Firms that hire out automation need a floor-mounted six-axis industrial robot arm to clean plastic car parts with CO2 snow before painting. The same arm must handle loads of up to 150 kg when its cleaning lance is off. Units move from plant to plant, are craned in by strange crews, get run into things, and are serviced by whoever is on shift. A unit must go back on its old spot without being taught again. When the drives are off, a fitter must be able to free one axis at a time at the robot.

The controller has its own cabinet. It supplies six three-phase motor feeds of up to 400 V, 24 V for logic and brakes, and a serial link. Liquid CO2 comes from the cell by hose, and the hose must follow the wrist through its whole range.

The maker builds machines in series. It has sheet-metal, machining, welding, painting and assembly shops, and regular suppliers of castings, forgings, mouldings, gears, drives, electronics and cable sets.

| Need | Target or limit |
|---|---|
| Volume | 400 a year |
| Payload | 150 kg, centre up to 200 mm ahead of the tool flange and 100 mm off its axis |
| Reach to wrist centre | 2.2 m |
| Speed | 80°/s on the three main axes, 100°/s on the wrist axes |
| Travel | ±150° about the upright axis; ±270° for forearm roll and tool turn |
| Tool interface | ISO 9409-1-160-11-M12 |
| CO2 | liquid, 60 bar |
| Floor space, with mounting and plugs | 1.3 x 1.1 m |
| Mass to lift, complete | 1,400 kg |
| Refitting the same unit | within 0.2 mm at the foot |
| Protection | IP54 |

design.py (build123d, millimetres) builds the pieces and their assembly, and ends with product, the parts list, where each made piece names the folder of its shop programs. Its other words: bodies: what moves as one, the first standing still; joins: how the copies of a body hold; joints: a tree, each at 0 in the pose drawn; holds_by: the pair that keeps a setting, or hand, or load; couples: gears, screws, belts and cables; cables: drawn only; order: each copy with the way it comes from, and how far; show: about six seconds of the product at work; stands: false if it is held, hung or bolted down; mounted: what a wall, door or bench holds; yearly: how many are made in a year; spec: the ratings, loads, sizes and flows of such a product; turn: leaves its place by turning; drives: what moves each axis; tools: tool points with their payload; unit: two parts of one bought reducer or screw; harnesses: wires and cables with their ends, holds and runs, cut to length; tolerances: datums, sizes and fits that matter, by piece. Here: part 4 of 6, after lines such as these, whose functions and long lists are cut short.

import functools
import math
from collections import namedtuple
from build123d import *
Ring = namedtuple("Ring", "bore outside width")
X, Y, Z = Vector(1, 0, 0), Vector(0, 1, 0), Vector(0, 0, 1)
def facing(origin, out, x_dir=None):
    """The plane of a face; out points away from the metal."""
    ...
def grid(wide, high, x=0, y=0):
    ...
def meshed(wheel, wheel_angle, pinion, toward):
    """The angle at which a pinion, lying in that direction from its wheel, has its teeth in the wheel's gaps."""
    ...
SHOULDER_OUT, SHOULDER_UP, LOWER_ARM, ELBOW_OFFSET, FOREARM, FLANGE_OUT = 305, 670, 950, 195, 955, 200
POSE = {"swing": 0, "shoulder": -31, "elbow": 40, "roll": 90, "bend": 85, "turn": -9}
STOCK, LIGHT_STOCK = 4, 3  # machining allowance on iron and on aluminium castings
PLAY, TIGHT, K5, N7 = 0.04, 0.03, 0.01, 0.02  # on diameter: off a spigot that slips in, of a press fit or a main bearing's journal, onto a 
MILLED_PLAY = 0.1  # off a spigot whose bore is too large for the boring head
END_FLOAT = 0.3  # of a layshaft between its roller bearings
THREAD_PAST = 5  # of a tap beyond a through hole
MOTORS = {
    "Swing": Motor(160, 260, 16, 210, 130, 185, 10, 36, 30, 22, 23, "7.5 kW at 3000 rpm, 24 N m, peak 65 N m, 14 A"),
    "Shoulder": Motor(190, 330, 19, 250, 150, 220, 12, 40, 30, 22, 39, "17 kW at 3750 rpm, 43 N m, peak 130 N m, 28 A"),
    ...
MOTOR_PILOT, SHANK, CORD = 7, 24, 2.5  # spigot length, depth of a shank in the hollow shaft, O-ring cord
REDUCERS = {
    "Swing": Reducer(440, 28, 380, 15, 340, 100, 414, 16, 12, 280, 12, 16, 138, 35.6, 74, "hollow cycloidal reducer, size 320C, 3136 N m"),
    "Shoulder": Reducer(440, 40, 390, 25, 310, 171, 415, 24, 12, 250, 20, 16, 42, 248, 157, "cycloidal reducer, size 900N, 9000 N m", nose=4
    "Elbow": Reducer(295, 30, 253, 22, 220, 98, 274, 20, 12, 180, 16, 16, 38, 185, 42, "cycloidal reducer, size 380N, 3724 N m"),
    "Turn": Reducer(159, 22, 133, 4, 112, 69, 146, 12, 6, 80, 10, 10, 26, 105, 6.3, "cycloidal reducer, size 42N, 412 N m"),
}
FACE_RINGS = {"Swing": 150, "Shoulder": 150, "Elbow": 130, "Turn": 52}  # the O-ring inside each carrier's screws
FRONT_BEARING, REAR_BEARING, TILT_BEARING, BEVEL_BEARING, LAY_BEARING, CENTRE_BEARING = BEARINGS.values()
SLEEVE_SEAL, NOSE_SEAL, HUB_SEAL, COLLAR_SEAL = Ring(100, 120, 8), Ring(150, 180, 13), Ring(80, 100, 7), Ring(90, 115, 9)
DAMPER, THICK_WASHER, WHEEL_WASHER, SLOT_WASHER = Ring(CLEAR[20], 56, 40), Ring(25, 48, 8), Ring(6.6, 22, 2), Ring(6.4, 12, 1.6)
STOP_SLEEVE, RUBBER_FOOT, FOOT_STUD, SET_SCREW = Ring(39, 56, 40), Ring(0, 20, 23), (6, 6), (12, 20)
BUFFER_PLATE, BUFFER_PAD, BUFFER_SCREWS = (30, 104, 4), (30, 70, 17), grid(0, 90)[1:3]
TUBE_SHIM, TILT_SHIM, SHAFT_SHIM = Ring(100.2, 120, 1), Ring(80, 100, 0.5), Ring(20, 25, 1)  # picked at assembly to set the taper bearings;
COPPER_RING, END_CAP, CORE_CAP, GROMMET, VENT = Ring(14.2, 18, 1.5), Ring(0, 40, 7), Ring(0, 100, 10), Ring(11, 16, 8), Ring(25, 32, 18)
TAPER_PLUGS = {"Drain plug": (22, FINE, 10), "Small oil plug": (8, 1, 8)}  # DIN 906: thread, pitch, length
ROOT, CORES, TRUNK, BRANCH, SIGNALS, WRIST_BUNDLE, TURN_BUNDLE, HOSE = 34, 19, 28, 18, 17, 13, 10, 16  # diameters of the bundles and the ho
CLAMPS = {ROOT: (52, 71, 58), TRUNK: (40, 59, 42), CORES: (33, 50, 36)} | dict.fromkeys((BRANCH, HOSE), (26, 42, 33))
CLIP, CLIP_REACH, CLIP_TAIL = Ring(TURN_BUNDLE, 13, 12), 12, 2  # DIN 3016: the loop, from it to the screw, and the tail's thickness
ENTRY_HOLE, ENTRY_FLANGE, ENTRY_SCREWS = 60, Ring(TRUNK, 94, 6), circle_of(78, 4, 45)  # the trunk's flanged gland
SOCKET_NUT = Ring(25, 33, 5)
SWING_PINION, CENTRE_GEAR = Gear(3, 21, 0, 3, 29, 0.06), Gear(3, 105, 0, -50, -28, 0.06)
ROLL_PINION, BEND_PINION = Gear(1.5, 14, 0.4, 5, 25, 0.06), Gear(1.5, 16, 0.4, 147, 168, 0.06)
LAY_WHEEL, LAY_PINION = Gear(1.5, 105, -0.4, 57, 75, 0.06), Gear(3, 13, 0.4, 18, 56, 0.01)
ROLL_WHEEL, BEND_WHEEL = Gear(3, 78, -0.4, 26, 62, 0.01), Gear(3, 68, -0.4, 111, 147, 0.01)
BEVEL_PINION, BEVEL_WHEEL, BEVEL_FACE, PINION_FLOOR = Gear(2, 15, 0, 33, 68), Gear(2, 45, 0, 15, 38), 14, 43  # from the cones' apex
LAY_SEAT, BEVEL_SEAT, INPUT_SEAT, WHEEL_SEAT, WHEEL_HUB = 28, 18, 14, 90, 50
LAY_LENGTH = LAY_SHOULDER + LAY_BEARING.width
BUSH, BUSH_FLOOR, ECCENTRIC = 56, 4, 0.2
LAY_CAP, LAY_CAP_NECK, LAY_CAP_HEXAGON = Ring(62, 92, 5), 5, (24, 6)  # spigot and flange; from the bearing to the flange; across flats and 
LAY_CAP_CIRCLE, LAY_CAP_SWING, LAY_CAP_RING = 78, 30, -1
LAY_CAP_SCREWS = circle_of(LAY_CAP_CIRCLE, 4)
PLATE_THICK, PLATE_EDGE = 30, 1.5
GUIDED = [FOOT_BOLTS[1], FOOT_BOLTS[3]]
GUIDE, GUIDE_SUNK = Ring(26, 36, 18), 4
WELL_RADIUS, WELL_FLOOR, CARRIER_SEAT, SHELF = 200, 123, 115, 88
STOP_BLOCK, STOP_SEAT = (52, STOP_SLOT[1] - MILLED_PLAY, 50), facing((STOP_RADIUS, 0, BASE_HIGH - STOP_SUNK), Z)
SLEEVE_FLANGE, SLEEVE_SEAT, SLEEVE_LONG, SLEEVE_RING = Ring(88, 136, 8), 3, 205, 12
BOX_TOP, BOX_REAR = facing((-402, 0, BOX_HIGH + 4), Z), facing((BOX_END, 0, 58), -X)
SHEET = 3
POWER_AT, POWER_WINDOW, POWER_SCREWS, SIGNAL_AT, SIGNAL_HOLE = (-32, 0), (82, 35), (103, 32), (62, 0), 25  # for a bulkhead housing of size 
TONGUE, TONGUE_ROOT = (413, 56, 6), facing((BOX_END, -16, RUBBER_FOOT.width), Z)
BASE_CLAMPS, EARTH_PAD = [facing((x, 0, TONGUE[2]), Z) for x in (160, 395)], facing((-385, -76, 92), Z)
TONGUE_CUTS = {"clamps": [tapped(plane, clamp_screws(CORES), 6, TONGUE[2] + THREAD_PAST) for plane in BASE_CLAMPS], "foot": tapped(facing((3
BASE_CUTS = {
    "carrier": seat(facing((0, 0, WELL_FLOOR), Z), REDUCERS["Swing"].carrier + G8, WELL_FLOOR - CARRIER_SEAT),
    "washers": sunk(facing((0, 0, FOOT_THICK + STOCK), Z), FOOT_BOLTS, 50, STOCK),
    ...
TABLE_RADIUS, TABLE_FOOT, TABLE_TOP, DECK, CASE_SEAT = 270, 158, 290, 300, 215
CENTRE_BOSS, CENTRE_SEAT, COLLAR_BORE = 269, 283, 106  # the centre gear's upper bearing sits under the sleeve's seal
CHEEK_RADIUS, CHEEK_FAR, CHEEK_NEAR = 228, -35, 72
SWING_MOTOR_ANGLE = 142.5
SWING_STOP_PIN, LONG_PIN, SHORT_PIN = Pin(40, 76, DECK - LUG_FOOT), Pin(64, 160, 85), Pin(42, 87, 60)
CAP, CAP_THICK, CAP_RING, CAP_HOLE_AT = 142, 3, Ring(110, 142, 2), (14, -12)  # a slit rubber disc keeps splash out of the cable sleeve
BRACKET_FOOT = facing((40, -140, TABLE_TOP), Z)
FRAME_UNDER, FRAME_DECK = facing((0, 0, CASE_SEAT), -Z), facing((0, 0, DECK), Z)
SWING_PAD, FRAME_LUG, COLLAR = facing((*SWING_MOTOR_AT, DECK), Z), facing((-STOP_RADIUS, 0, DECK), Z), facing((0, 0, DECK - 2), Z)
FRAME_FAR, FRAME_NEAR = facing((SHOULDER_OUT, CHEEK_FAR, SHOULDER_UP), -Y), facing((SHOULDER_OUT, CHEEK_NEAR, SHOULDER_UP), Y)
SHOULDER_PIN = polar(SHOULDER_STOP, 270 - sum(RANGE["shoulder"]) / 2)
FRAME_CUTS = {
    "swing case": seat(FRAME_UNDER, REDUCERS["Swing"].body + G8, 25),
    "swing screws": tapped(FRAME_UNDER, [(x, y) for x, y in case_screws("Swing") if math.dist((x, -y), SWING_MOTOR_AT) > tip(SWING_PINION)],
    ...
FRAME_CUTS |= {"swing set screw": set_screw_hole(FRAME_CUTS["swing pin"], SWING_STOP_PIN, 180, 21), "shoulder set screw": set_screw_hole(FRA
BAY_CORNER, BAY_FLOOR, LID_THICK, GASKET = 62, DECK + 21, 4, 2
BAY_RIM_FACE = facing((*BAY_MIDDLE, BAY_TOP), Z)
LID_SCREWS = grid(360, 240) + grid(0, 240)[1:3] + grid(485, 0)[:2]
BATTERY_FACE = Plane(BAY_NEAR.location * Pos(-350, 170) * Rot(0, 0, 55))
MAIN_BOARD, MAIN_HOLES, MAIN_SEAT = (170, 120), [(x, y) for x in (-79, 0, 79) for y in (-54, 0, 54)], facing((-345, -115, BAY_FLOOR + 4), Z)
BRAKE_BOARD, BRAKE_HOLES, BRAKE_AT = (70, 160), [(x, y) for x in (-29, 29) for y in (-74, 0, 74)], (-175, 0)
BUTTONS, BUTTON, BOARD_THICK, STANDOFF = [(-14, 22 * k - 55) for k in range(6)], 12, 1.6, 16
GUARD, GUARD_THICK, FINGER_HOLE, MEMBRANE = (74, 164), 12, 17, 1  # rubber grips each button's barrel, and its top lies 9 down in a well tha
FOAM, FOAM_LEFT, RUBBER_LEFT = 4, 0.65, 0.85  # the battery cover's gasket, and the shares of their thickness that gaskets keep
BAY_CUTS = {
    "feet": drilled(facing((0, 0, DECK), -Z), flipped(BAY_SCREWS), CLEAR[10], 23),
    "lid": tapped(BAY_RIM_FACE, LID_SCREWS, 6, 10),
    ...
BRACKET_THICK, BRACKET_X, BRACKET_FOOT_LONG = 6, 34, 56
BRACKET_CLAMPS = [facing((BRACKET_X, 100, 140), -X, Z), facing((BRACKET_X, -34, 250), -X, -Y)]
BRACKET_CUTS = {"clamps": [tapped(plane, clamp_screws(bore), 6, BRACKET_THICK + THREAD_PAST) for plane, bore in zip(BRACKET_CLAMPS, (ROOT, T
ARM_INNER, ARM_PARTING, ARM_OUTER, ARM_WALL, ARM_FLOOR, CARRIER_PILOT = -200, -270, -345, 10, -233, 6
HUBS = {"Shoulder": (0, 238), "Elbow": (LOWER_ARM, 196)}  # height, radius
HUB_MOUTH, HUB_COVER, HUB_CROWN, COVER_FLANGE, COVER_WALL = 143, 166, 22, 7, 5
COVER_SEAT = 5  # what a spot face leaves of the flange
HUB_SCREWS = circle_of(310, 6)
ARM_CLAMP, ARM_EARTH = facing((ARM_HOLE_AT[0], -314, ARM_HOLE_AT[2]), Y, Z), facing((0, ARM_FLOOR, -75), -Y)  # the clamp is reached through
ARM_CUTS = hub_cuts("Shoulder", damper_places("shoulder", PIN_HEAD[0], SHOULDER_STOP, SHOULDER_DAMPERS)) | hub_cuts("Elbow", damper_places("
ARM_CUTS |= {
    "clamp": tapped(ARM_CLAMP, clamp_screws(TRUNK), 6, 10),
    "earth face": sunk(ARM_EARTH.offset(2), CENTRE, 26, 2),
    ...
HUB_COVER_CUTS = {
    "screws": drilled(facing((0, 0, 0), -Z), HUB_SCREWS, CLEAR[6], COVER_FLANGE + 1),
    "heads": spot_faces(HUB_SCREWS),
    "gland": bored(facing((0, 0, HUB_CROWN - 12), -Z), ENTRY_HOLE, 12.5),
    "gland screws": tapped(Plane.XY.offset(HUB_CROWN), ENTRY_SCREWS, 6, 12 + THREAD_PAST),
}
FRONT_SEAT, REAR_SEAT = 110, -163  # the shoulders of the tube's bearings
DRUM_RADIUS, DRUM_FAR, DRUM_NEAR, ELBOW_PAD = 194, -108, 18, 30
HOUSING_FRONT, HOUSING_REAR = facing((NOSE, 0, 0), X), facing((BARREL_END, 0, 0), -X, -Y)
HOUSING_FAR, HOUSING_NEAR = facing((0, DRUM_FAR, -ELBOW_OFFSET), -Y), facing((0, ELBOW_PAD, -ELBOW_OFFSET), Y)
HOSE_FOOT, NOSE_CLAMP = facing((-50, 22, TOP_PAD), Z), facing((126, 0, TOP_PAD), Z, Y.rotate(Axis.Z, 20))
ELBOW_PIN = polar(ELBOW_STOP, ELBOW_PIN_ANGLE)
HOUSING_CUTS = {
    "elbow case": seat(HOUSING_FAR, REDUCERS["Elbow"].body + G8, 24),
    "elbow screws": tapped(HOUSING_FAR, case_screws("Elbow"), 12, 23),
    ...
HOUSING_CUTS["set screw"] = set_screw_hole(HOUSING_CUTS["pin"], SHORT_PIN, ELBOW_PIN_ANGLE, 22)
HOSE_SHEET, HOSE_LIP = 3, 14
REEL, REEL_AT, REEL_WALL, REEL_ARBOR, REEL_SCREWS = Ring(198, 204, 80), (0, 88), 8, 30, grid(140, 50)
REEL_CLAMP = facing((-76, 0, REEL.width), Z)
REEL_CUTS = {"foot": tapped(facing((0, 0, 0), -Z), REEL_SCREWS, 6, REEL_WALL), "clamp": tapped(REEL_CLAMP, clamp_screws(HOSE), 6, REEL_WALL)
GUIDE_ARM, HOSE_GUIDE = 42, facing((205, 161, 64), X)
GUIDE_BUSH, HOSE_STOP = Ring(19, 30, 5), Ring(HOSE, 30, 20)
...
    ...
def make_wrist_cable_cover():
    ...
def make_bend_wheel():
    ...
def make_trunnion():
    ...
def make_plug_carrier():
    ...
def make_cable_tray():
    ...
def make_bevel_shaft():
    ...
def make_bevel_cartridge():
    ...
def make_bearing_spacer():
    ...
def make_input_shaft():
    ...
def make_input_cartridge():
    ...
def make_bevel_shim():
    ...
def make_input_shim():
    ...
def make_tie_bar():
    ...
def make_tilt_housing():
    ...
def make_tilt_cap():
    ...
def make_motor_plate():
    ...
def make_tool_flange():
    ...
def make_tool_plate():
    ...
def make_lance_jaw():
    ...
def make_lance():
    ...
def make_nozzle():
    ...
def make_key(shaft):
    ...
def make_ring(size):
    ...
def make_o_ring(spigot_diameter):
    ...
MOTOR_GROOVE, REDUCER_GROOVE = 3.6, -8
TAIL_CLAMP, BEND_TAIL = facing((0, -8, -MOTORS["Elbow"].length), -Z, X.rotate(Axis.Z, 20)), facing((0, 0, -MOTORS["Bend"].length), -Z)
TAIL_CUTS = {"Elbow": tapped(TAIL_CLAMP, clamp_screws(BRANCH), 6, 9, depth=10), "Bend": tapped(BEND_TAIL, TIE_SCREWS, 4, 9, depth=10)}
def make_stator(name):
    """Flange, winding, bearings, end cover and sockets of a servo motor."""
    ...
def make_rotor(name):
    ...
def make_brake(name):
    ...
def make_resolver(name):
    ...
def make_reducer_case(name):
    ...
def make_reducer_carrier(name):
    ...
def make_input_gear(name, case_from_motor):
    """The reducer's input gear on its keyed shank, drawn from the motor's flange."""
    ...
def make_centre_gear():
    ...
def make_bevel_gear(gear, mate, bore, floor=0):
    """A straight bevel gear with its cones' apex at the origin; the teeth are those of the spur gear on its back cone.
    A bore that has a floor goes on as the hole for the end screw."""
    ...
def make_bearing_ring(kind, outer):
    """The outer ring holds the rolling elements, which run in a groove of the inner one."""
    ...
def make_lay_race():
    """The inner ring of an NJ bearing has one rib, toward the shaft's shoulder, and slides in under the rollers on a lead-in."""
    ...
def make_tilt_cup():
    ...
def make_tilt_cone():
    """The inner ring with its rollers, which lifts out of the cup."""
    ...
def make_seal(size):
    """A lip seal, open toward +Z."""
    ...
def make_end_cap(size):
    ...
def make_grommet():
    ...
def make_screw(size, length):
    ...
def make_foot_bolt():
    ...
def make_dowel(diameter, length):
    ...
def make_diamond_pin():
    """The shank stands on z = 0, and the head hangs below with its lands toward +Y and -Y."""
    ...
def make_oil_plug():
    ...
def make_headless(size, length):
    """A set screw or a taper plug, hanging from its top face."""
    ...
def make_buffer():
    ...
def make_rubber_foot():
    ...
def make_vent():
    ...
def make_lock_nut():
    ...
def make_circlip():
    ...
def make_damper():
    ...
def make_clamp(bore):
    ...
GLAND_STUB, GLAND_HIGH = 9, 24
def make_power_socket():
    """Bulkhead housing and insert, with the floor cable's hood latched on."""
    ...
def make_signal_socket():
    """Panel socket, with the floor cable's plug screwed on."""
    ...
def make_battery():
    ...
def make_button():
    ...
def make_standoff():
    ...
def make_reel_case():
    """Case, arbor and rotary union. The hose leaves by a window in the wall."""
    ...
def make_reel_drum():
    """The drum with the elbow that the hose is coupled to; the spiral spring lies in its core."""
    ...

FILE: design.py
def make_guide_bush():
    bore, rim, flange = GUIDE_BUSH.bore / 2, GUIDE_BUSH.outside / 2, GUIDE_BUSH.width
    return spun([(bore, -GLAND_STUB, 1.5), (SOCKET_NUT.bore / 2, -GLAND_STUB), (SOCKET_NUT.bore / 2, 0), (rim, 0), (rim, flange, 1), (bore, flange, 2)])


def make_hose_stop():
    bore, rim, long = HOSE_STOP.bore / 2, HOSE_STOP.outside / 2, HOSE_STOP.width
    return spun([(bore, 0), (rim, 0, 2), (rim, long, 6), (bore, long)])


# The hose's tail turns under pressure in the fitting on the lance, so that winding leaves no twist in the hose
SWIVEL = Ring(14, 22, 14)  # the tail's neck, and its race in the fitting
RACE, FITTING_TOP, FITTING_BORE = 28, 48, 8
RACE_TOP = RACE + SWIVEL.width
FITTING = Turned([(LANCE_THREAD, -LANCE_STUD, 0), (22, 0, 22), (30, 22, FITTING_TOP)], [(FITTING_BORE, -LANCE_STUD, RACE), (SWIVEL.outside, RACE, RACE_TOP), (SWIVEL.bore, RACE_TOP, FITTING_TOP)])
HOSE_TAIL = Turned([(SWIVEL.outside - PLAY, RACE + PLAY, RACE_TOP - PLAY), (SWIVEL.bore - PLAY, RACE_TOP - PLAY, FITTING_TOP + 1), (21, FITTING_TOP + 1, 110)], [(FITTING_BORE, RACE + PLAY, 110)])


# ---------------------------------------------------------------- where the links and units stand

INTO = Rot(180, 0, 0)
FLOOR = Rot(0, 0, 180)
BASE = FLOOR * Pos(0, 0, PLATE_THICK)
FRAME = BASE * Rot(0, 0, POSE["swing"])
LOWER = FRAME * Pos(SHOULDER_OUT, 0, SHOULDER_UP) * Rot(0, POSE["shoulder"], 0)
HOUSING = LOWER * Pos(0, 0, LOWER_ARM) * Rot(0, POSE["elbow"], 0) * Pos(0, 0, ELBOW_OFFSET)
FORK = HOUSING * Rot(POSE["roll"], 0, 0) * Pos(FOREARM, 0, 0)
TILT = FORK * Rot(0, POSE["bend"], 0)


def on(link, plane=Plane.XY, height=0, at=(0, 0), turn=0):
    """A place on a face of a link."""
    return link * plane.location * Pos(*at, height) * Rot(0, 0, turn)


def over(link, cut, height=0):
    """A place above each hole of a pattern."""
    return [on(link, cut.plane, height, at) for at in cut.points]


def spot(place, x=0, y=0, z=0):
    return [round(v, 3) for v in (place * Pos(x, y, z)).position]


def way(place, toward=Z):
    return [round(v, 6) for v in (place * Pos(toward)).position - place.position]


TOOL = on(TILT, facing((FLANGE_OUT, 0, 0), X), turn=POSE["turn"])
TUBE = on(FORK, facing((-FOREARM, 0, 0), X))
CASE = on(HOUSING, HOUSING_REAR)
CASE_COVER, CASE_HOOD = on(CASE, height=CASE_DEEP), on(CASE, height=CASE_DEEP + GEAR_COVER)
GEARS, CABLES, INPUT = on(FORK, FORK_GEARS), on(FORK, FORK_CABLES), on(FORK, facing((BEVEL_AT[0], 0, 0), -X))
BEVEL, GEAR_LID, CABLE_LID = on(GEARS, at=BEVEL_AT), on(GEARS, height=GEAR_RIM), on(CABLES, height=CABLE_RIM)
SLEEVE, PANEL = on(BASE, height=SHELF + SLEEVE_SEAT), on(BASE, BOX_REAR)
POWER, SIGNAL = on(PANEL, height=SHEET, at=POWER_AT), on(PANEL, height=SHEET, at=SIGNAL_AT)
TONGUE_AT, PLUG_BRACKET = on(BASE, TONGUE_ROOT), on(CASE_HOOD, turn=-90)
PLUG_CARRIER_AT, TRAY_AT = on(TILT, FORK_CABLES, TRUNNION_TOP), on(CABLES, height=GREASE_TOP)
CARRIER_CLIP, TRAY_CLIP = on(PLUG_CARRIER_AT, height=PLUG_CARRIER.width + STANDOFF, at=CLIP_POST, turn=270), on(TRAY_AT, height=TRAY.width, at=TRAY_POSTS[1], turn=200)
CAP_RING_AT, SWING_PIN_AT = on(FRAME, COLLAR, RUBBER_LEFT * CAP_THICK), on(FRAME, FRAME_LUG, -SWING_STOP_PIN.sunk) * INTO
BRACKET, HOSE_STAND = on(FRAME, BRACKET_FOOT), on(HOUSING, HOSE_FOOT)
HOSE_REEL, GUIDE_AT = on(HOSE_STAND, height=HOSE_SHEET, at=REEL_AT), on(HOSE_STAND, HOSE_GUIDE)
LID, BATTERY_AT = on(FRAME, BAY_RIM_FACE, RUBBER_LEFT * GASKET), on(FRAME, BATTERY_FACE, at=(-15, 0))
BRAKE_PANEL, MEMBRANE_AT = on(LID, height=-STANDOFF - BOARD_THICK, at=BRAKE_AT), on(LID, height=LID_THICK, at=BRAKE_AT)
GUARD_AT, BATTERY_LID = on(MEMBRANE_AT, height=RUBBER_LEFT * MEMBRANE), on(FRAME, BATTERY_FACE, FOAM_LEFT * FOAM)
HUB_LIDS = [on(LOWER, facing((0, ARM_OUTER, height), -Y)) for height, _ in HUBS.values()]
LANCE_TOP = on(TOOL, facing((LANCE_UP, 0, TOOL_PLATE.width + JAW[2] + JAW_GAP / 2), -X))
NOZZLE_AT, FITTING_AT = on(LANCE_TOP, height=LANCE.width + COPPER_RING.width), on(LANCE_TOP, height=-COPPER_RING.width) * INTO

MOTOR_AT = {
    "Swing": on(FRAME, SWING_PAD) * INTO,
    "Shoulder": on(FRAME, FRAME_NEAR, turn=90) * INTO,
    "Elbow": on(HOUSING, HOUSING_NEAR) * INTO,
    "Roll": on(CASE, ROLL_PAD) * INTO,
    "Bend": on(INPUT, height=INPUT_END) * INTO,
    "Turn": on(TILT, TILT_NOSE, -3),
}
TIE_BAR_AT = on(MOTOR_AT["Bend"], BEND_TAIL)
CASE_AT = {"Swing": on(FRAME, FRAME_UNDER), "Shoulder": on(FRAME, FRAME_FAR), "Elbow": on(HOUSING, HOUSING_FAR), "Turn": on(TILT, TILT_NOSE, MOTOR_PLATE)}
CARRIER_AT = {name: on(CASE_AT[name], turn=sign * POSE[name.lower()]) for name, sign in zip(CASE_AT, (1, -1, 1, 1))}

# Each gear is turned so that its teeth stand in its neighbour's gaps.
ROLL_WHEEL_TURN = 180 - POSE["roll"]
ROLL_LAY_TURN = meshed(ROLL_WHEEL, ROLL_WHEEL_TURN, LAY_PINION, ROLL_LAY_ANGLE)
ROLL_PINION_TURN = meshed(LAY_WHEEL, ROLL_LAY_TURN, ROLL_PINION, math.degrees(math.atan2(ROLL_MOTOR_AT[1] - ROLL_LAY_AT[1], ROLL_MOTOR_AT[0] - ROLL_LAY_AT[0])))
BEND_LAY_TURN = meshed(BEND_WHEEL, -POSE["bend"], LAY_PINION, 180)
BEVEL_TURN = meshed(LAY_WHEEL, BEND_LAY_TURN, BEND_PINION, 180)
ROLL_LAY, BEND_LAY = on(CASE, height=LAY_FLOOR + LAY_LENGTH, at=ROLL_LAY_AT, turn=ROLL_LAY_TURN) * INTO, on(GEARS, height=BEND_LAY_FLOOR, at=BEND_LAY_AT, turn=BEND_LAY_TURN)
BEVEL_SHAFT_AT = on(BEVEL, turn=BEVEL_TURN)
ROTOR_AT = MOTOR_AT | {
    "Swing": on(MOTOR_AT["Swing"], turn=meshed(CENTRE_GEAR, 0, SWING_PINION, -SWING_MOTOR_ANGLE)),
    "Roll": on(CASE, height=-MOTOR_STEP, at=ROLL_MOTOR_AT, turn=ROLL_PINION_TURN),
    "Bend": on(INPUT, height=INPUT_END, turn=meshed(BEVEL_WHEEL, BEVEL_TURN, BEVEL_PINION, 180) + 180) * INTO,
}
PINION_AT = {name: on(ROTOR_AT[name], height=MOTORS[name].reach) for name in ("Swing", "Roll")}
INPUT_SHAFT_AT = on(ROTOR_AT["Bend"], height=INPUT_END) * INTO
BUSHES_AT = [on(CASE, height=LAY_FLOOR, at=ROLL_BUSH_AT, turn=ROLL_LAY_ANGLE + 90), on(GEARS, height=BEND_LAY_FLOOR, at=BEND_BUSH_AT, turn=270)]
LAY_CAPS_AT = [on(bush, height=LAY_LENGTH + END_FLOAT) * INTO for bush in BUSHES_AT]


def on_pin(link, cut):
    """The place of a set screw whose tip bears on a stop pin."""
    return over(link, cut, SET_SCREW[1] + THREAD_PAST - cut.thread - MILLED_PLAY / 2)


# ---------------------------------------------------------------- standard parts: for each job, the piece, the body that carries it and its places

# Screws are class 12.9. They and the taper plugs go in with a thread locker that also seals, and the machined faces of covers,
# cartridges and hubs get flange sealant. Locker, sealant and the oil of the gears are not drawn
Fitted = namedtuple("Fitted", "piece body places")
FITTED = {
    "foot washers": Fitted("Thick washer", "base", over(BASE, BASE_CUTS["washers"], -STOCK)),
    "foot bolts": Fitted("Foot bolt", "base", over(BASE, BASE_CUTS["washers"], THICK_WASHER.width - STOCK)),
    "stop block": Fitted("Screw M12x60", "base", over(BASE, BASE_CUTS["stop"], STOP_BLOCK[2] - STOP_BLOCK_CUTS["heads"].depth)),
    "base lid": Fitted("Screw M6x10", "base", over(BASE, BASE_CUTS["lid"], SHEET)),
    "connector plate": Fitted("Screw M6x10", "base", over(BASE, BASE_CUTS["connector plate"], SHEET)),
    "earth": Fitted("Screw M6x10", "base", over(BASE, BASE_CUTS["earth"], 1)),
    "power socket": Fitted("Screw M4x8", "base", [on(POWER, height=-SHEET, at=at) * INTO for at in grid(*POWER_SCREWS)]),
    "sleeve": Fitted("Screw M6x20", "base", over(BASE, BASE_CUTS["sleeve screws"], SLEEVE_FLANGE.width)),
    "sleeve ring": Fitted(f"O ring {SLEEVE_SEAL.bore}", "base", [on(SLEEVE, height=SLEEVE_RING)]),
    "Swing carrier": Fitted("Screw M16x50", "base", over(BASE, BASE_CUTS["carrier screws"])),
    "drain plug": Fitted("Drain plug", "base", over(BASE, BASE_CUTS["drain"], -1)),
    "socket nut": Fitted("Socket nut", "base", [on(SIGNAL, height=-SHEET) * INTO]),
    "base clamps": Fitted("Core clamp", "base", [on(TONGUE_AT, plane) for plane in BASE_CLAMPS]),
    "base clamp screws": Fitted("Screw M6x45", "base", [place for cut in TONGUE_CUTS["clamps"] for place in over(TONGUE_AT, cut, CLAMPS[CORES][2])]),
    "tongue foot": Fitted("Rubber foot", "base", over(TONGUE_AT, TONGUE_CUTS["foot"])),

    "sleeve seal": Fitted("Sleeve seal", "frame", over(FRAME, FRAME_CUTS["seal"], -SLEEVE_SEAL.width)),
    "Swing case": Fitted("Screw M12x45", "frame", over(FRAME, FRAME_CUTS["swing screws"], REDUCERS["Swing"].thick)),
    "Swing motor": Fitted("Screw M10x30", "frame", over(FRAME, FRAME_CUTS["swing motor screws"], MOTORS["Swing"].flange)),
    "Shoulder case": Fitted("Screw M12x60", "frame", over(FRAME, FRAME_CUTS["shoulder screws"], REDUCERS["Shoulder"].thick)),
    "Shoulder motor": Fitted("Screw M12x35", "frame", over(FRAME, FRAME_CUTS["shoulder motor screws"], MOTORS["Shoulder"].flange)),
    "frame oil": Fitted("Oil plug", "frame", over(FRAME, FRAME_CUTS["swing oil"])),
    "cheek oil": Fitted("Oil plug", "frame", over(FRAME, FRAME_CUTS["shoulder oil"])),
    "stop sleeve": Fitted("Stop sleeve", "frame", [on(SWING_PIN_AT, height=SWING_STOP_PIN.length - STOP_SLEEVE.width)]),
    "swing set screw": Fitted("Set screw", "frame", on_pin(FRAME, FRAME_CUTS["swing set screw"])),
    "shoulder set screw": Fitted("Set screw", "frame", on_pin(FRAME, FRAME_CUTS["shoulder set screw"])),
    "cap": Fitted("Screw M4x10", "frame", [on(CAP_RING_AT, height=CAP_RING.width, at=at) for at in FRAME_CUTS["cap"].points]),
    "bay": Fitted("Screw M10x35", "frame", over(FRAME, FRAME_CUTS["bay"], BAY_FLOOR - DECK)),
    "bay lid": Fitted("Screw M6x14", "frame", [on(LID, height=LID_THICK, at=at) for at in LID_SCREWS]),
    "vent": Fitted("Vent", "frame", [on(LID, height=LID_THICK)]),
    "vent nut": Fitted("Socket nut", "frame", [LID * INTO]),
    "main board": Fitted("Screw M4x8", "frame", over(FRAME, BAY_CUTS["board"], BOARD_THICK)),
    "standoffs": Fitted("Standoff", "frame", [on(BRAKE_PANEL, height=BOARD_THICK, at=at) for at in BRAKE_HOLES]),
    "brake board": Fitted("Screw M4x8", "frame", [on(BRAKE_PANEL, at=at) * INTO for at in BRAKE_HOLES]),
    "standoff screws": Fitted("Screw M4x25", "frame", [on(GUARD_AT, height=GUARD_THICK, at=at) for at in BRAKE_HOLES]),
    "buttons": Fitted("Brake button", "frame", [on(BRAKE_PANEL, height=BOARD_THICK, at=at) for at in BUTTONS]),
    "battery cover": Fitted("Screw M6x30", "frame", over(BATTERY_LID, BATTERY_COVER_CUTS["heads"], -BATTERY_COVER_CUTS["heads"].depth)),
    "grommet": Fitted("Grommet", "frame", over(FRAME, BAY_CUTS["battery lead"])),
    "bay gland": Fitted("Bay gland", "frame", over(FRAME, BAY_CUTS["arm gland"])),
    "link gland": Fitted("Link gland", "frame", over(FRAME, BAY_CUTS["link gland"])),
    "motor glands": Fitted("Signal gland", "frame", over(FRAME, BAY_CUTS["motor glands"])),
    "bracket": Fitted("Screw M8x16", "frame", over(FRAME, FRAME_CUTS["bracket"], BRACKET_THICK)),
    "riser clamp": Fitted("Root clamp", "frame", [on(BRACKET, BRACKET_CLAMPS[0])]),
    "shoulder clamp": Fitted("Trunk clamp", "frame", [on(BRACKET, BRACKET_CLAMPS[1])]),
    "riser clamp screws": Fitted("Screw M6x65", "frame", over(BRACKET, BRACKET_CUTS["clamps"][0], CLAMPS[ROOT][2])),
    "shoulder clamp screws": Fitted("Screw M6x50", "frame", over(BRACKET, BRACKET_CUTS["clamps"][1], CLAMPS[TRUNK][2])),
    "Swing key": Fitted("Key 6x6x14", "swing rotor", [on(PINION_AT["Swing"], key_seat(MOTORS["Swing"].bore, -SHANK / 2))]),

    "Shoulder carrier": Fitted("Screw M16x50", "lower arm", over(LOWER, ARM_CUTS["Shoulder heads"], -ARM_CUTS["Shoulder heads"].depth)),
    "Elbow carrier": Fitted("Screw M16x50", "lower arm", over(LOWER, ARM_CUTS["Elbow heads"], -ARM_CUTS["Elbow heads"].depth)),
    "core caps": Fitted("Core cap", "lower arm", [place for name in HUBS for place in over(LOWER, ARM_CUTS[f"{name} cap"], -ARM_CUTS[f"{name} cap"].depth)]),
    "dampers": Fitted("Damper", "lower arm", [place for name in HUBS for place in over(LOWER, ARM_CUTS[f"{name} dampers"])]),
    "damper screws": Fitted("Screw M20x45", "lower arm", [place for name in HUBS for place in over(LOWER, ARM_CUTS[f"{name} dampers"], DAMPER.width / 2)]),
    "hub covers": Fitted("Screw M6x14", "lower arm", [on(lid, height=COVER_SEAT, at=at) for lid in HUB_LIDS for at in HUB_SCREWS]),
    "hub glands": Fitted("Trunk gland", "lower arm", [on(lid, height=HUB_CROWN) for lid in HUB_LIDS]),
    "hub gland screws": Fitted("Screw M6x16", "lower arm", [place for lid in HUB_LIDS for place in over(lid, HUB_COVER_CUTS["gland screws"], ENTRY_FLANGE.width)]),
    "arm clamp": Fitted("Trunk clamp", "lower arm", [on(LOWER, ARM_CLAMP)]),
    "arm clamp screws": Fitted("Screw M6x50", "lower arm", over(LOWER, ARM_CUTS["clamp"], CLAMPS[TRUNK][2])),
    "arm earth": Fitted("Screw M6x10", "lower arm", over(LOWER, ARM_CUTS["earth"], 1)),

    "Elbow case": Fitted("Screw M12x50", "arm housing", over(HOUSING, HOUSING_CUTS["elbow screws"], REDUCERS["Elbow"].thick)),
    "Elbow motor": Fitted("Screw M10x30", "arm housing", over(HOUSING, HOUSING_CUTS["motor screws"], MOTORS["Elbow"].flange)),
    "drum oil": Fitted("Oil plug", "arm housing", over(HOUSING, HOUSING_CUTS["oil"])),
    "elbow set screw": Fitted("Set screw", "arm housing", on_pin(HOUSING, HOUSING_CUTS["set screw"])),
    "case dowel": Fitted("Dowel 6x20", "arm housing", over(HOUSING, HOUSING_CUTS["dowel"], -10)),
    "gear case": Fitted("Screw M8x25", "arm housing", over(CASE, GEAR_CASE_CUTS["heads"], -GEAR_CASE_CUTS["heads"].depth)),
    "Roll motor": Fitted("Screw M8x25", "arm housing", over(CASE, GEAR_CASE_CUTS["motor screws"], MOTORS["Roll"].flange)),
    "cover dowels": Fitted("Dowel 6x20", "arm housing", over(CASE, GEAR_CASE_CUTS["cover dowels"], -10)),
    "gear cover": Fitted("Screw M6x25", "arm housing", over(CASE_COVER, GEAR_COVER_CUTS["heads"], -GEAR_COVER_CUTS["heads"].depth)),
    "case oil": Fitted("Oil plug", "arm housing", over(CASE_COVER, GEAR_COVER_CUTS["oil"])),
    "nose seal": Fitted("Nose seal", "arm housing", [on(HOUSING, HOUSING_FRONT, -1) * INTO]),
    "tail seal": Fitted("Hub seal", "arm housing", over(CASE_COVER, GEAR_COVER_CUTS["seal"], -GEAR_COVER_CUTS["seal"].depth)),
    "hood": Fitted("Screw M6x14", "arm housing", over(CASE_COVER, GEAR_COVER_CUTS["hood"], COVER_SEAT)),
    "hood gland": Fitted("Branch gland", "arm housing", [on(CASE_HOOD, HOOD_OUTLET)]),
    "plug bracket": Fitted("Screw M6x14", "arm housing", over(CASE_COVER, GEAR_COVER_CUTS["plug bracket"], SHEET)),
    "wrist gland": Fitted("Wrist gland", "arm housing", [on(PLUG_BRACKET, height=SHEET)]),
    "wrist gland nut": Fitted("Socket nut", "arm housing", [PLUG_BRACKET * INTO]),
    "nose clamp": Fitted("Trunk clamp", "arm housing", [on(HOUSING, NOSE_CLAMP)]),
    "nose clamp screws": Fitted("Screw M6x50", "arm housing", over(HOUSING, HOUSING_CUTS["clamp"], CLAMPS[TRUNK][2])),
    "tail clamp": Fitted("Branch clamp", "arm housing", [on(MOTOR_AT["Elbow"], TAIL_CLAMP)]),
    "tail clamp screws": Fitted("Screw M6x40", "arm housing", over(MOTOR_AT["Elbow"], TAIL_CUTS["Elbow"], CLAMPS[BRANCH][2])),
    "hose bracket": Fitted("Screw M8x12", "arm housing", over(HOUSING, HOUSING_CUTS["hose bracket"], HOSE_SHEET)),
    "hose reel": Fitted("Screw M6x10", "arm housing", over(HOSE_REEL, REEL_CUTS["foot"], HOSE_SHEET)),
    "hose clamp": Fitted("Hose clamp", "arm housing", [on(HOSE_REEL, REEL_CLAMP)]),
    "hose clamp screws": Fitted("Screw M6x40", "arm housing", over(HOSE_REEL, REEL_CUTS["clamp"], CLAMPS[HOSE][2])),
    "guide bush": Fitted("Guide bush", "arm housing", [GUIDE_AT]),
    "guide nut": Fitted("Socket nut", "arm housing", [on(GUIDE_AT, height=-HOSE_SHEET) * INTO]),
    "hose stop": Fitted("Hose stop", "arm housing", [on(GUIDE_AT, height=GUIDE_BUSH.width)]),
    "Roll key": Fitted("Key 6x6x18", "roll rotor", [on(PINION_AT["Roll"], key_seat(MOTORS["Roll"].bore, -SHANK / 2))]),
    "roll lay key": Fitted("Key 8x7x18", "roll layshaft", [on(ROLL_LAY, key_seat(*LAY_KEY))]),

    "tube key": Fitted("Key 25x9x45", "forearm", [on(TUBE, key_seat(*TUBE_KEY))]),
    "tube shim": Fitted("Tube shim", "forearm", [on(TUBE, height=WHEEL_FACE)]),
    "buffers": Fitted("Buffer", "forearm", [on(FORK, plane) for plane in BUFFER_SEATS]),
    "buffer screws": Fitted("Screw M6x10", "forearm", [place for cut in FORK_CUTS["buffers"] for place in over(FORK, cut, BUFFER_PLATE[2])]),
    "wrist dowel": Fitted("Dowel 6x20", "forearm", over(FORK, FORK_CUTS["dowel"], -10)),
    "wrist": Fitted("Screw M12x40", "forearm", over(FORK, FORK_CUTS["tube screws"], TUBE_FLANGE.width)),
    "Bend motor": Fitted("Screw M6x35", "forearm", over(FORK, FORK_CUTS["motor screws"], SHIM + INPUT_FLANGE + MOTORS["Bend"].flange)),
    "tie bar": Fitted("Screw M4x10", "forearm", over(MOTOR_AT["Bend"], TAIL_CUTS["Bend"], TIE_SHEET)),
    "motor mount": Fitted("Tie mount", "forearm", [on(CABLES, height=MOTORS["Bend"].side / 2, at=(-560, 0))]),
    "fork mount": Fitted("Tie mount", "forearm", [on(CABLES, height=PARTITION[1], at=(-290, 0))]),
    "cartridge": Fitted("Screw M5x20", "forearm", over(BEVEL, BEVEL_CARTRIDGE_CUTS["screws"])),

    "gear seal": Fitted("Hub seal", "forearm", [on(GEARS, height=FORK_GAP + 0.5)]),
    "cable seal": Fitted("Hub seal", "forearm", [on(CABLES, height=FORK_GAP + 0.5)]),
    "collar seal": Fitted("Collar seal", "forearm", [TRAY_AT * INTO]),
    "tray clip": Fitted("Cable clip", "forearm", [TRAY_CLIP]),
    "tray": Fitted("Screw M4x10", "forearm", [on(TRAY_AT, height=TRAY.width, at=TRAY_POSTS[0]), on(TRAY_CLIP, height=CLIP_TAIL)]),
    "gear dowels": Fitted("Dowel 6x20", "forearm", over(FORK, FORK_CUTS["gear dowels"], -10)),
    "wrist gear cover": Fitted("Screw M6x40", "forearm", over(GEAR_LID, WRIST_COVER_CUTS["heads"], -WRIST_COVER_CUTS["heads"].depth)),
    "wrist oil": Fitted("Oil plug", "forearm", over(GEAR_LID, WRIST_COVER_CUTS["oil"])),
    "wrist cable cover": Fitted("Screw M6x14", "forearm", over(FORK, FORK_CUTS["cable cover"], COVER_SEAT)),
    "bend lay key": Fitted("Key 8x7x18", "bend layshaft", [on(BEND_LAY, key_seat(*LAY_KEY))]),
    "bevel key": Fitted("Key 6x6x18", "bevel shaft", [on(BEVEL_SHAFT_AT, key_seat(*BEVEL_KEY))]),
    "bevel washer": Fitted("Washer M6", "bevel shaft", [on(BEVEL_SHAFT_AT, height=BEVEL_WHEEL.z0) * INTO]),
    "bevel screw": Fitted("Screw M6x16", "bevel shaft", [on(BEVEL_SHAFT_AT, height=BEVEL_WHEEL.z0 - WHEEL_WASHER.width) * INTO]),
    "input key": Fitted("Key 5x5x20", "bend rotor", [on(INPUT_SHAFT_AT, key_seat(*INPUT_KEYS[0]))]),
    "Bend key": Fitted("Key 5x5x20", "bend rotor", [on(INPUT_SHAFT_AT, key_seat(*INPUT_KEYS[1]))]),
    "circlip": Fitted("Circlip", "bend rotor", [on(INPUT_SHAFT_AT, height=CLIP_GROOVE[1])]),
    "shaft shim": Fitted("Shaft shim", "bend rotor", [on(INPUT, height=INPUT_FRONT)]),
    "input screw": Fitted("Screw M5x20", "bend rotor", [on(INPUT_SHAFT_AT, height=BEVEL_PINION.z0) * INTO]),

    "wheel dowels": Fitted("Dowel 12x24", "tilt housing", over(TILT, TILT_CUTS["wheel dowels"], -12)),
    "bend wheel": Fitted("Screw M10x60", "tilt housing", over(TILT, TILT_CUTS["wheel screws"], BEND_WHEEL_BLANK.inside[0][1] - HUB_FOOT)),
    "tilt shim": Fitted("Tilt shim", "tilt housing", [on(CABLES, height=HUB_TOP)]),
    "trunnion": Fitted("Screw M8x40", "tilt housing", over(on(TILT, FORK_CABLES), TRUNNION_CUTS["heads"], -TRUNNION_CUTS["heads"].depth)),
    "plug carrier": Fitted("Screw M4x10", "tilt housing", [on(PLUG_CARRIER_AT, height=PLUG_CARRIER.width, at=at) for at in CARRIER_SCREWS]),
    "clip post": Fitted("Standoff", "tilt housing", [on(CARRIER_CLIP, height=-STANDOFF)]),
    "post screw": Fitted("Screw M4x8", "tilt housing", [on(PLUG_CARRIER_AT, at=CLIP_POST) * INTO]),
    "carrier clip": Fitted("Cable clip", "tilt housing", [CARRIER_CLIP]),
    "clip screw": Fitted("Screw M4x8", "tilt housing", [on(CARRIER_CLIP, height=CLIP_TAIL)]),
    "tilt cap": Fitted("Screw M6x14", "tilt housing", over(TILT, TILT_CUTS["cap screws"], COVER_SEAT)),
    "Turn motor": Fitted("Screw M6x20", "tilt housing", over(on(TILT, TILT_NOSE), TURN_PLATE_CUTS["motor"], MOTORS["Turn"].flange)),
    "Turn case": Fitted("Screw M6x50", "tilt housing", over(TILT, TILT_CUTS["case screws"], MOTOR_PLATE + REDUCERS["Turn"].thick)),
    "turn oil": Fitted("Small oil plug", "tilt housing", [on(on(TILT, TILT_NOSE), plane, -1) for plane in OIL_PORTS]),

    "Turn carrier": Fitted("Screw M10x30", "flange", over(TOOL, FLANGE_CUTS["heads"], -FLANGE_CUTS["heads"].depth)),
    "end cap": Fitted("End cap", "flange", [on(TOOL, height=-FLANGE_RECESS - END_CAP.width - 1)]),
    "tool pin": Fitted("Diamond pin", "flange", over(TOOL, FLANGE_CUTS["pin"])),
    "tool plate": Fitted("Screw M12x25", "flange", over(TOOL, TOOL_PLATE_CUTS["heads"], -TOOL_PLATE_CUTS["heads"].depth)),
    "jaws": Fitted("Screw M6x40", "flange", over(TOOL, TOOL_PLATE_CUTS["jaws"], 2 * JAW[2] + JAW_GAP)),
    "nozzle ring": Fitted("Copper ring", "flange", [on(NOZZLE_AT, height=-COPPER_RING.width)]),
    "fitting ring": Fitted("Copper ring", "flange", [on(FITTING_AT, height=-COPPER_RING.width)]),
}

# Bearings: kind, place, then the body and piece that hold the inner ring, and those that hold the outer.
BEARING_AT = {
    "centre": ("61824", on(FRAME, height=CENTRE_SEAT - CENTRE_BEARING.width), "centre gear", "Swing input gear-1", "frame", "Frame-1"),
    "front": ("32926", on(TUBE, height=FRONT_SEAT), "forearm", "Forearm tube-1", "arm housing", "Arm housing-1"),
    "rear": ("32920", on(TUBE, height=REAR_SEAT - REAR_BEARING.width), "forearm", "Forearm tube-1", "arm housing", "Arm housing-1"),
    "roll lay foot": ("NJ204", ROLL_LAY, "roll layshaft", "Layshaft-1", "arm housing", "Eccentric cap-1"),
    "roll lay head": ("NJ204", on(ROLL_LAY, height=LAY_LENGTH) * INTO, "roll layshaft", "Layshaft-1", "arm housing", "Eccentric bush-1"),
    "bend lay foot": ("NJ204", BEND_LAY, "bend layshaft", "Layshaft-2", "forearm", "Eccentric bush-2"),
    "bend lay head": ("NJ204", on(BEND_LAY, height=LAY_LENGTH) * INTO, "bend layshaft", "Layshaft-2", "forearm", "Eccentric cap-2"),
    "gear cheek": ("32916", on(GEARS, height=TILT_SEAT), "tilt housing", "Bend wheel-1", "forearm", "Wrist fork-1"),
    "cable cheek": ("32916", on(CABLES, height=TILT_SEAT), "tilt housing", "Trunnion-1", "forearm", "Wrist fork-1"),
    "bevel foot": ("32004", on(BEVEL, height=BEVEL_WHEEL.z1), "bevel shaft", "Bevel shaft-1", "forearm", "Bevel cartridge-1"),
    "bevel head": ("32004", on(BEVEL, height=BEVEL_TOP - BEVEL_BEARING.width), "bevel shaft", "Bevel shaft-1", "forearm", "Bevel cartridge-1"),
    "input foot": ("32004", on(INPUT, height=BEVEL_PINION.z1), "bend rotor", "Input shaft-1", "forearm", "Input cartridge-1"),
    "input head": ("32004", on(INPUT, height=INPUT_REAR), "bend rotor", "Input shaft-1", "forearm", "Input cartridge-1"),
}
MOTOR_ON = dict(zip(MOTORS, ("frame", "frame", "arm housing", "arm housing", "forearm", "tilt housing")))
for job, (kind, place, shaft_body, _, seat_body, _) in BEARING_AT.items():
    FITTED[f"{job} inner"] = Fitted(f"Bearing {kind} inner", shaft_body, [place])
    FITTED[f"{job} outer"] = Fitted(f"Bearing {kind} outer", seat_body, [place])
for axis, body, place in zip(("roll", "bend"), ("arm housing", "forearm"), LAY_CAPS_AT):
    washers = [on(place, height=LAY_CAP_BACK, at=at) * INTO for at in LAY_CAP_SCREWS]
    FITTED[f"{axis} cap ring"] = Fitted(f"O ring {LAY_CAP.bore}", body, [on(place, height=LAY_CAP_RING)])
    FITTED[f"{axis} cap washers"] = Fitted("Slot washer", body, washers)
    FITTED[f"{axis} cap screws"] = Fitted("Screw M6x16", body, [on(washer, height=SLOT_WASHER.width) for washer in washers])
for axis, body in MOTOR_ON.items():
    FITTED[f"{axis} motor ring"] = Fitted(f"O ring {MOTORS[axis].pilot}", body, [on(MOTOR_AT[axis], height=MOTOR_GROOVE)])
for axis in ("Swing", "Shoulder", "Elbow"):
    FITTED[f"{axis} case ring"] = Fitted(f"O ring {REDUCERS[axis].body}", MOTOR_ON[axis], [on(CASE_AT[axis], height=REDUCER_GROOVE) * INTO])
for (axis, ring), body in zip(FACE_RINGS.items(), ("base", "lower arm", "lower arm", "flange")):
    FITTED[f"{axis} face ring"] = Fitted(f"O ring {ring}", body, [on(CARRIER_AT[axis], height=REDUCERS[axis].length - 0.3 * CORD)])


def copies(piece, shape):
    return [place * shape for entry in FITTED.values() if entry.piece == piece for place in entry.places]


def screws(size, length):
    return copies(f"Screw M{size}x{length}", make_screw(size, length))


def named(job):
    """The names of the copies that do a job."""
    piece, jobs = FITTED[job].piece, list(FITTED)
    before = sum(len(FITTED[other].places) for other in jobs[:jobs.index(job)] if FITTED[other].piece == piece)
    return [f"{piece}-{before + k + 1}" for k in range(len(FITTED[job].places))]


if __name__ == "__main__":
    layshaft, lay_wheel, hub_cover, bush, jaw = make_layshaft(), make_lay_wheel(), make_hub_cover(), make_eccentric_bush(), make_lance_jaw()
    lay_cap, rod = make_eccentric_cap(), make_coupling_rod()
    assembly = Compound(children=[
        FLOOR * make_floor_plate(),  # Floor plate-1
        BASE * make_base(),  # Base-1
        *[on(BASE, height=-GUIDE_SUNK, at=at) * make_guide_sleeve() for at in GUIDED],  # Guide sleeve
        SLEEVE * make_cable_sleeve(),  # Cable sleeve-1
        on(BASE, BOX_TOP) * make_base_lid(),  # Base lid-1
        PANEL * make_connector_plate(),  # Connector plate-1
        POWER * make_power_socket(),  # Power socket-1
        SIGNAL * make_signal_socket(),  # Signal socket-1
        TONGUE_AT * make_clamp_tongue(),  # Clamp tongue-1
        on(BASE, STOP_SEAT) * make_stop_block(),  # Stop block-1
        FRAME * make_frame(),  # Frame-1
        on(FRAME, COLLAR) * make_sleeve_cap(),  # Sleeve cap-1
        CAP_RING_AT * make_cap_ring(),  # Cap ring-1
        SWING_PIN_AT * make_stop_pin(),  # Stop pin-1
        on(FRAME, FRAME_FAR, at=SHOULDER_PIN) * make_shoulder_stop_pin(),  # Shoulder stop pin-1
        PINION_AT["Swing"] * make_swing_pinion(),  # Swing pinion-1
        FRAME * make_board_bay(),  # Board bay-1
        on(FRAME, BAY_RIM_FACE) * make_bay_gasket(),  # Bay gasket-1
        LID * make_bay_lid(),  # Bay lid-1
        MEMBRANE_AT * make_button_membrane(),  # Button membrane-1
        GUARD_AT * make_button_guard(),  # Button guard-1
        on(FRAME, MAIN_SEAT) * make_measurement_board(),  # Measurement board-1
        BRAKE_PANEL * make_brake_board(),  # Brake board-1
        BATTERY_AT * make_battery(),  # Battery-1
        on(FRAME, BATTERY_FACE) * make_battery_gasket(),  # Battery gasket-1
        BATTERY_LID * make_battery_cover(),  # Battery cover-1
        BRACKET * make_harness_bracket(),  # Harness bracket-1
        LOWER * make_lower_arm(),  # Lower arm-1
        *[place * hub_cover for place in HUB_LIDS],  # Hub cover
        HOUSING * make_arm_housing(),  # Arm housing-1
        on(HOUSING, HOUSING_FAR, at=ELBOW_PIN) * make_elbow_stop_pin(),  # Elbow stop pin-1
        CASE * make_gear_case(),  # Gear case-1
        CASE_COVER * make_gear_cover(),  # Gear cover-1
        CASE_HOOD * make_cable_hood(),  # Cable hood-1
        PLUG_BRACKET * make_plug_bracket(),  # Plug bracket-1
        HOSE_STAND * make_hose_bracket(),  # Hose bracket-1
        HOSE_REEL * make_reel_case(),  # Reel case-1
        HOSE_REEL * make_reel_drum(),  # Reel drum-1
        PINION_AT["Roll"] * make_roll_pinion(),  # Roll pinion-1
        *[place * layshaft for place in (ROLL_LAY, BEND_LAY)],  # Layshaft
        *[place * lay_wheel for place in (ROLL_LAY, BEND_LAY)],  # Lay wheel
        *[place * bush for place in BUSHES_AT],  # Eccentric bush
        *[place * lay_cap for place in LAY_CAPS_AT],  # Eccentric cap
        *[on(place, height=-BUSH_FLOOR) * rod for place in BUSHES_AT],  # Coupling rod
        on(TUBE, height=WHEEL_FACE) * INTO * make_roll_wheel(),  # Roll wheel-1
        on(TUBE, height=NUT_FACE) * INTO * make_lock_nut(),  # Lock nut-1
        TUBE * make_forearm_tube(),  # Forearm tube-1
        on(TUBE, height=TUBE_END) * make_tube_liner(),  # Tube liner-1
        FORK * make_wrist_fork(),  # Wrist fork-1
        GEAR_LID * make_wrist_gear_cover(),  # Wrist gear cover-1
        CABLE_LID * make_wrist_cable_cover(),  # Wrist cable cover-1
        INPUT * make_input_cartridge(),  # Input cartridge-1
        on(INPUT, height=INPUT_FACE - SHIM) * make_input_shim(),  # Input shim-1
        INPUT_SHAFT_AT * make_input_shaft(),  # Input shaft-1
        INPUT_SHAFT_AT * make_bevel_gear(BEVEL_PINION, BEVEL_WHEEL, INPUT_SEAT, PINION_FLOOR),  # Bevel pinion-1
        TIE_BAR_AT * make_tie_bar(),  # Tie bar-1
        BEVEL * make_bevel_cartridge(),  # Bevel cartridge-1
        on(BEVEL, height=CARTRIDGE_PAD) * make_bevel_shim(),  # Bevel shim-1
        BEVEL_SHAFT_AT * make_bevel_shaft(),  # Bevel shaft-1
        on(BEVEL, height=SPACER_FOOT) * make_bearing_spacer(),  # Bearing spacer-1
        BEVEL_SHAFT_AT * make_bevel_gear(BEVEL_WHEEL, BEVEL_PINION, BEVEL_SEAT),  # Bevel wheel-1
        on(TILT, FORK_GEARS) * make_bend_wheel(),  # Bend wheel-1
        on(TILT, FORK_CABLES) * make_trunnion(),  # Trunnion-1
        PLUG_CARRIER_AT * make_plug_carrier(),  # Plug carrier-1
        TRAY_AT * make_cable_tray(),  # Cable tray-1
        TILT * make_tilt_housing(),  # Tilt housing-1
        on(TILT, TILT_TAIL) * make_tilt_cap(),  # Tilt cap-1
        on(TILT, TILT_NOSE) * make_motor_plate(),  # Motor plate-1
        TOOL * make_tool_flange(),  # Tool flange-1
        TOOL * make_tool_plate(),  # Tool plate-1
        on(TOOL, height=TOOL_PLATE.width) * jaw,  # Lance jaw-1
        on(TOOL, height=TOOL_PLATE.width + 2 * JAW[2] + JAW_GAP) * INTO * jaw,  # Lance jaw-2
        LANCE_TOP * make_lance(),  # Lance-1
        NOZZLE_AT * make_nozzle(),  # Nozzle-1
        FITTING_AT * turned(FITTING),  # Hose fitting-1
        FITTING_AT * turned(HOSE_TAIL),  # Hose tail-1
        CASE_AT["Swing"] * make_centre_gear(),  # Swing input gear-1
        ROTOR_AT["Shoulder"] * make_input_gear("Shoulder", CHEEK_NEAR - CHEEK_FAR),  # Shoulder input gear-1
        ROTOR_AT["Elbow"] * make_input_gear("Elbow", ELBOW_PAD - DRUM_FAR),  # Elbow input gear-1
        ROTOR_AT["Turn"] * make_input_gear("Turn", MOTOR_PLATE + 3),  # Turn input gear-1
        CASE_AT["Swing"] * make_reducer_case("Swing"),  # Swing case-1
        CARRIER_AT["Swing"] * make_reducer_carrier("Swing"),  # Swing carrier-1
        CASE_AT["Shoulder"] * make_reducer_case("Shoulder"),  # Shoulder case-1
        CARRIER_AT["Shoulder"] * make_reducer_carrier("Shoulder"),  # Shoulder carrier-1
        CASE_AT["Elbow"] * make_reducer_case("Elbow"),  # Elbow case-1
        CARRIER_AT["Elbow"] * make_reducer_carrier("Elbow"),  # Elbow carrier-1
        CASE_AT["Turn"] * make_reducer_case("Turn"),  # Turn case-1
        CARRIER_AT["Turn"] * make_reducer_carrier("Turn"),  # Turn carrier-1
        MOTOR_AT["Swing"] * make_stator("Swing"),  # Swing stator-1
        ROTOR_AT["Swing"] * make_rotor("Swing"),  # Swing rotor-1
        MOTOR_AT["Swing"] * make_brake("Swing"),  # Swing brake-1
        MOTOR_AT["Swing"] * make_resolver("Swing"),  # Swing resolver-1
        MOTOR_AT["Shoulder"] * make_stator("Shoulder"),  # Shoulder stator-1
        ROTOR_AT["Shoulder"] * make_rotor("Shoulder"),  # Shoulder rotor-1
        MOTOR_AT["Shoulder"] * make_brake("Shoulder"),  # Shoulder brake-1
        MOTOR_AT["Shoulder"] * make_resolver("Shoulder"),  # Shoulder resolver-1
        MOTOR_AT["Elbow"] * make_stator("Elbow"),  # Elbow stator-1
        ROTOR_AT["Elbow"] * make_rotor("Elbow"),  # Elbow rotor-1
        MOTOR_AT["Elbow"] * make_brake("Elbow"),  # Elbow brake-1
        MOTOR_AT["Elbow"] * make_resolver("Elbow"),  # Elbow resolver-1
        MOTOR_AT["Roll"] * make_stator("Roll"),  # Roll stator-1
        ROTOR_AT["Roll"] * make_rotor("Roll"),  # Roll rotor-1
        MOTOR_AT["Roll"] * make_brake("Roll"),  # Roll brake-1
        MOTOR_AT["Roll"] * make_resolver("Roll"),  # Roll resolver-1
        MOTOR_AT["Bend"] * make_stator("Bend"),  # Bend stator-1
        ROTOR_AT["Bend"] * make_rotor("Bend"),  # Bend rotor-1
        MOTOR_AT["Bend"] * make_brake("Bend"),  # Bend brake-1
        MOTOR_AT["Bend"] * make_resolver("Bend"),  # Bend resolver-1
        MOTOR_AT["Turn"] * make_stator("Turn"),  # Turn stator-1
        ROTOR_AT["Turn"] * make_rotor("Turn"),  # Turn rotor-1
        MOTOR_AT["Turn"] * make_brake("Turn"),  # Turn brake-1
        MOTOR_AT["Turn"] * make_resolver("Turn"),  # Turn resolver-1
        *copies("Bearing 32926 inner", make_bearing_ring("32926", False)),  # Bearing 32926 inner
        *copies("Bearing 32926 outer", make_bearing_ring("32926", True)),  # Bearing 32926 outer
        *copies("Bearing 32920 inner", make_bearing_ring("32920", False)),  # Bearing 32920 inner
        *copies("Bearing 32920 outer", make_bearing_ring("32920", True)),  # Bearing 32920 outer
        *copies("Bearing 32916 inner", make_tilt_cone()),  # Bearing 32916 inner
        *copies("Bearing 32916 outer", make_tilt_cup()),  # Bearing 32916 outer
        *copies("Bearing 32004 inner", make_bearing_ring("32004", False)),  # Bearing 32004 inner
        *copies("Bearing 32004 outer", make_bearing_ring("32004", True)),  # Bearing 32004 outer
        *copies("Bearing NJ204 inner", make_lay_race()),  # Bearing NJ204 inner
        *copies("Bearing NJ204 outer", make_bearing_ring("NJ204", True)),  # Bearing NJ204 outer
        *copies("Bearing 61824 inner", make_bearing_ring("61824", False)),  # Bearing 61824 inner
        *copies("Bearing 61824 outer", make_bearing_ring("61824", True)),  # Bearing 61824 outer
        *copies("O ring 52", make_o_ring(52)),  # O ring 52
        *copies("O ring 62", make_o_ring(62)),  # O ring 62
        *copies("O ring 80", make_o_ring(80)),  # O ring 80
        *copies("O ring 100", make_o_ring(100)),  # O ring 100
        *copies("O ring 110", make_o_ring(110)),  # O ring 110
        *copies("O ring 130", make_o_ring(130)),  # O ring 130
        *copies("O ring 150", make_o_ring(150)),  # O ring 150
        *copies("O ring 253", make_o_ring(253)),  # O ring 253
        *copies("O ring 380", make_o_ring(380)),  # O ring 380
        *copies("O ring 390", make_o_ring(390)),  # O ring 390
        *screws(4, 8),  # Screw M4x8
        *screws(4, 10),  # Screw M4x10
        *screws(4, 25),  # Screw M4x25
        *screws(5, 20),  # Screw M5x20
        *screws(6, 10),  # Screw M6x10
        *screws(6, 14),  # Screw M6x14
        *screws(6, 16),  # Screw M6x16
        *screws(6, 20),  # Screw M6x20
        *screws(6, 25),  # Screw M6x25
        *screws(6, 30),  # Screw M6x30
        *screws(6, 35),  # Screw M6x35
        *screws(6, 40),  # Screw M6x40
        *screws(6, 45),  # Screw M6x45
        *screws(6, 50),  # Screw M6x50
        *screws(6, 65),  # Screw M6x65
        *screws(8, 12),  # Screw M8x12
        *screws(8, 16),  # Screw M8x16
        *screws(8, 25),  # Screw M8x25
        *screws(8, 40),  # Screw M8x40
        *screws(10, 30),  # Screw M10x30
        *screws(10, 35),  # Screw M10x35
        *screws(10, 60),  # Screw M10x60
        *screws(12, 25),  # Screw M12x25
        *screws(12, 35),  # Screw M12x35
        *screws(12, 40),  # Screw M12x40
        *screws(12, 45),  # Screw M12x45
        *screws(12, 50),  # Screw M12x50
        *screws(12, 60),  # Screw M12x60
        *screws(16, 50),  # Screw M16x50
        *screws(20, 45),  # Screw M20x45
        *copies("Set screw", make_headless(*SET_SCREW)),  # Set screw
        *copies("Socket nut", make_ring(SOCKET_NUT)),  # Socket nut
        *copies("Sleeve seal", make_seal(SLEEVE_SEAL)),  # Sleeve seal
        *copies("Nose seal", make_seal(NOSE_SEAL)),  # Nose seal
        *copies("Hub seal", make_seal(HUB_SEAL)),  # Hub seal
        *copies("Collar seal", make_seal(COLLAR_SEAL)),  # Collar seal
        *copies("End cap", make_end_cap(END_CAP)),  # End cap
        *copies("Core cap", make_end_cap(CORE_CAP)),  # Core cap

        *copies("Vent", make_vent()),  # Vent
        *copies("Grommet", make_grommet()),  # Grommet
        *copies("Copper ring", make_ring(COPPER_RING)),  # Copper ring
        *copies("Tilt shim", make_ring(TILT_SHIM)),  # Tilt shim
        *copies("Tube shim", make_ring(TUBE_SHIM)),  # Tube shim
        *copies("Shaft shim", make_ring(SHAFT_SHIM)),  # Shaft shim
        *copies("Oil plug", make_oil_plug()),  # Oil plug
        *copies("Drain plug", make_headless(*TAPER_PLUGS["Drain plug"][::2])),  # Drain plug
        *copies("Small oil plug", make_headless(*TAPER_PLUGS["Small oil plug"][::2])),  # Small oil plug
        *copies("Damper", make_damper()),  # Damper
        *copies("Stop sleeve", make_ring(STOP_SLEEVE)),  # Stop sleeve
        *copies("Buffer", make_buffer()),  # Buffer
        *copies("Rubber foot", make_rubber_foot()),  # Rubber foot
        *copies("Key 5x5x20", make_key(INPUT_SEAT)),  # Key 5x5x20
        *copies("Key 6x6x18", make_key(BEVEL_SEAT)),  # Key 6x6x18
        *copies("Key 6x6x14", make_key(MOTORS["Swing"].bore)),  # Key 6x6x14
        *copies("Key 8x7x18", make_key(LAY_SEAT)),  # Key 8x7x18
        *copies("Key 25x9x45", make_key(WHEEL_SEAT)),  # Key 25x9x45
        *copies("Dowel 6x20", make_dowel(6, 20)),  # Dowel 6x20
        *copies("Dowel 12x24", make_dowel(12, 24)),  # Dowel 12x24
        *copies("Diamond pin", make_diamond_pin()),  # Diamond pin
        *copies("Circlip", make_circlip()),  # Circlip
        *copies("Washer M6", make_ring(WHEEL_WASHER)),  # Washer M6
        *copies("Slot washer", make_ring(SLOT_WASHER)),  # Slot washer
        *copies("Thick washer", make_ring(THICK_WASHER)),  # Thick washer
        *copies("Foot bolt", make_foot_bolt()),  # Foot bolt
        *copies("Standoff", make_standoff()),  # Standoff
        *copies("Brake button", make_button()),  # Brake button
        *copies("Root clamp", make_clamp(ROOT)),  # Root clamp
        *copies("Core clamp", make_clamp(CORES)),  # Core clamp
        *copies("Trunk clamp", make_clamp(TRUNK)),  # Trunk clamp
        *copies("Branch clamp", make_clamp(BRANCH)),  # Branch clamp
        *copies("Hose clamp", make_clamp(HOSE)),  # Hose clamp
        *copies("Guide bush", make_guide_bush()),  # Guide bush
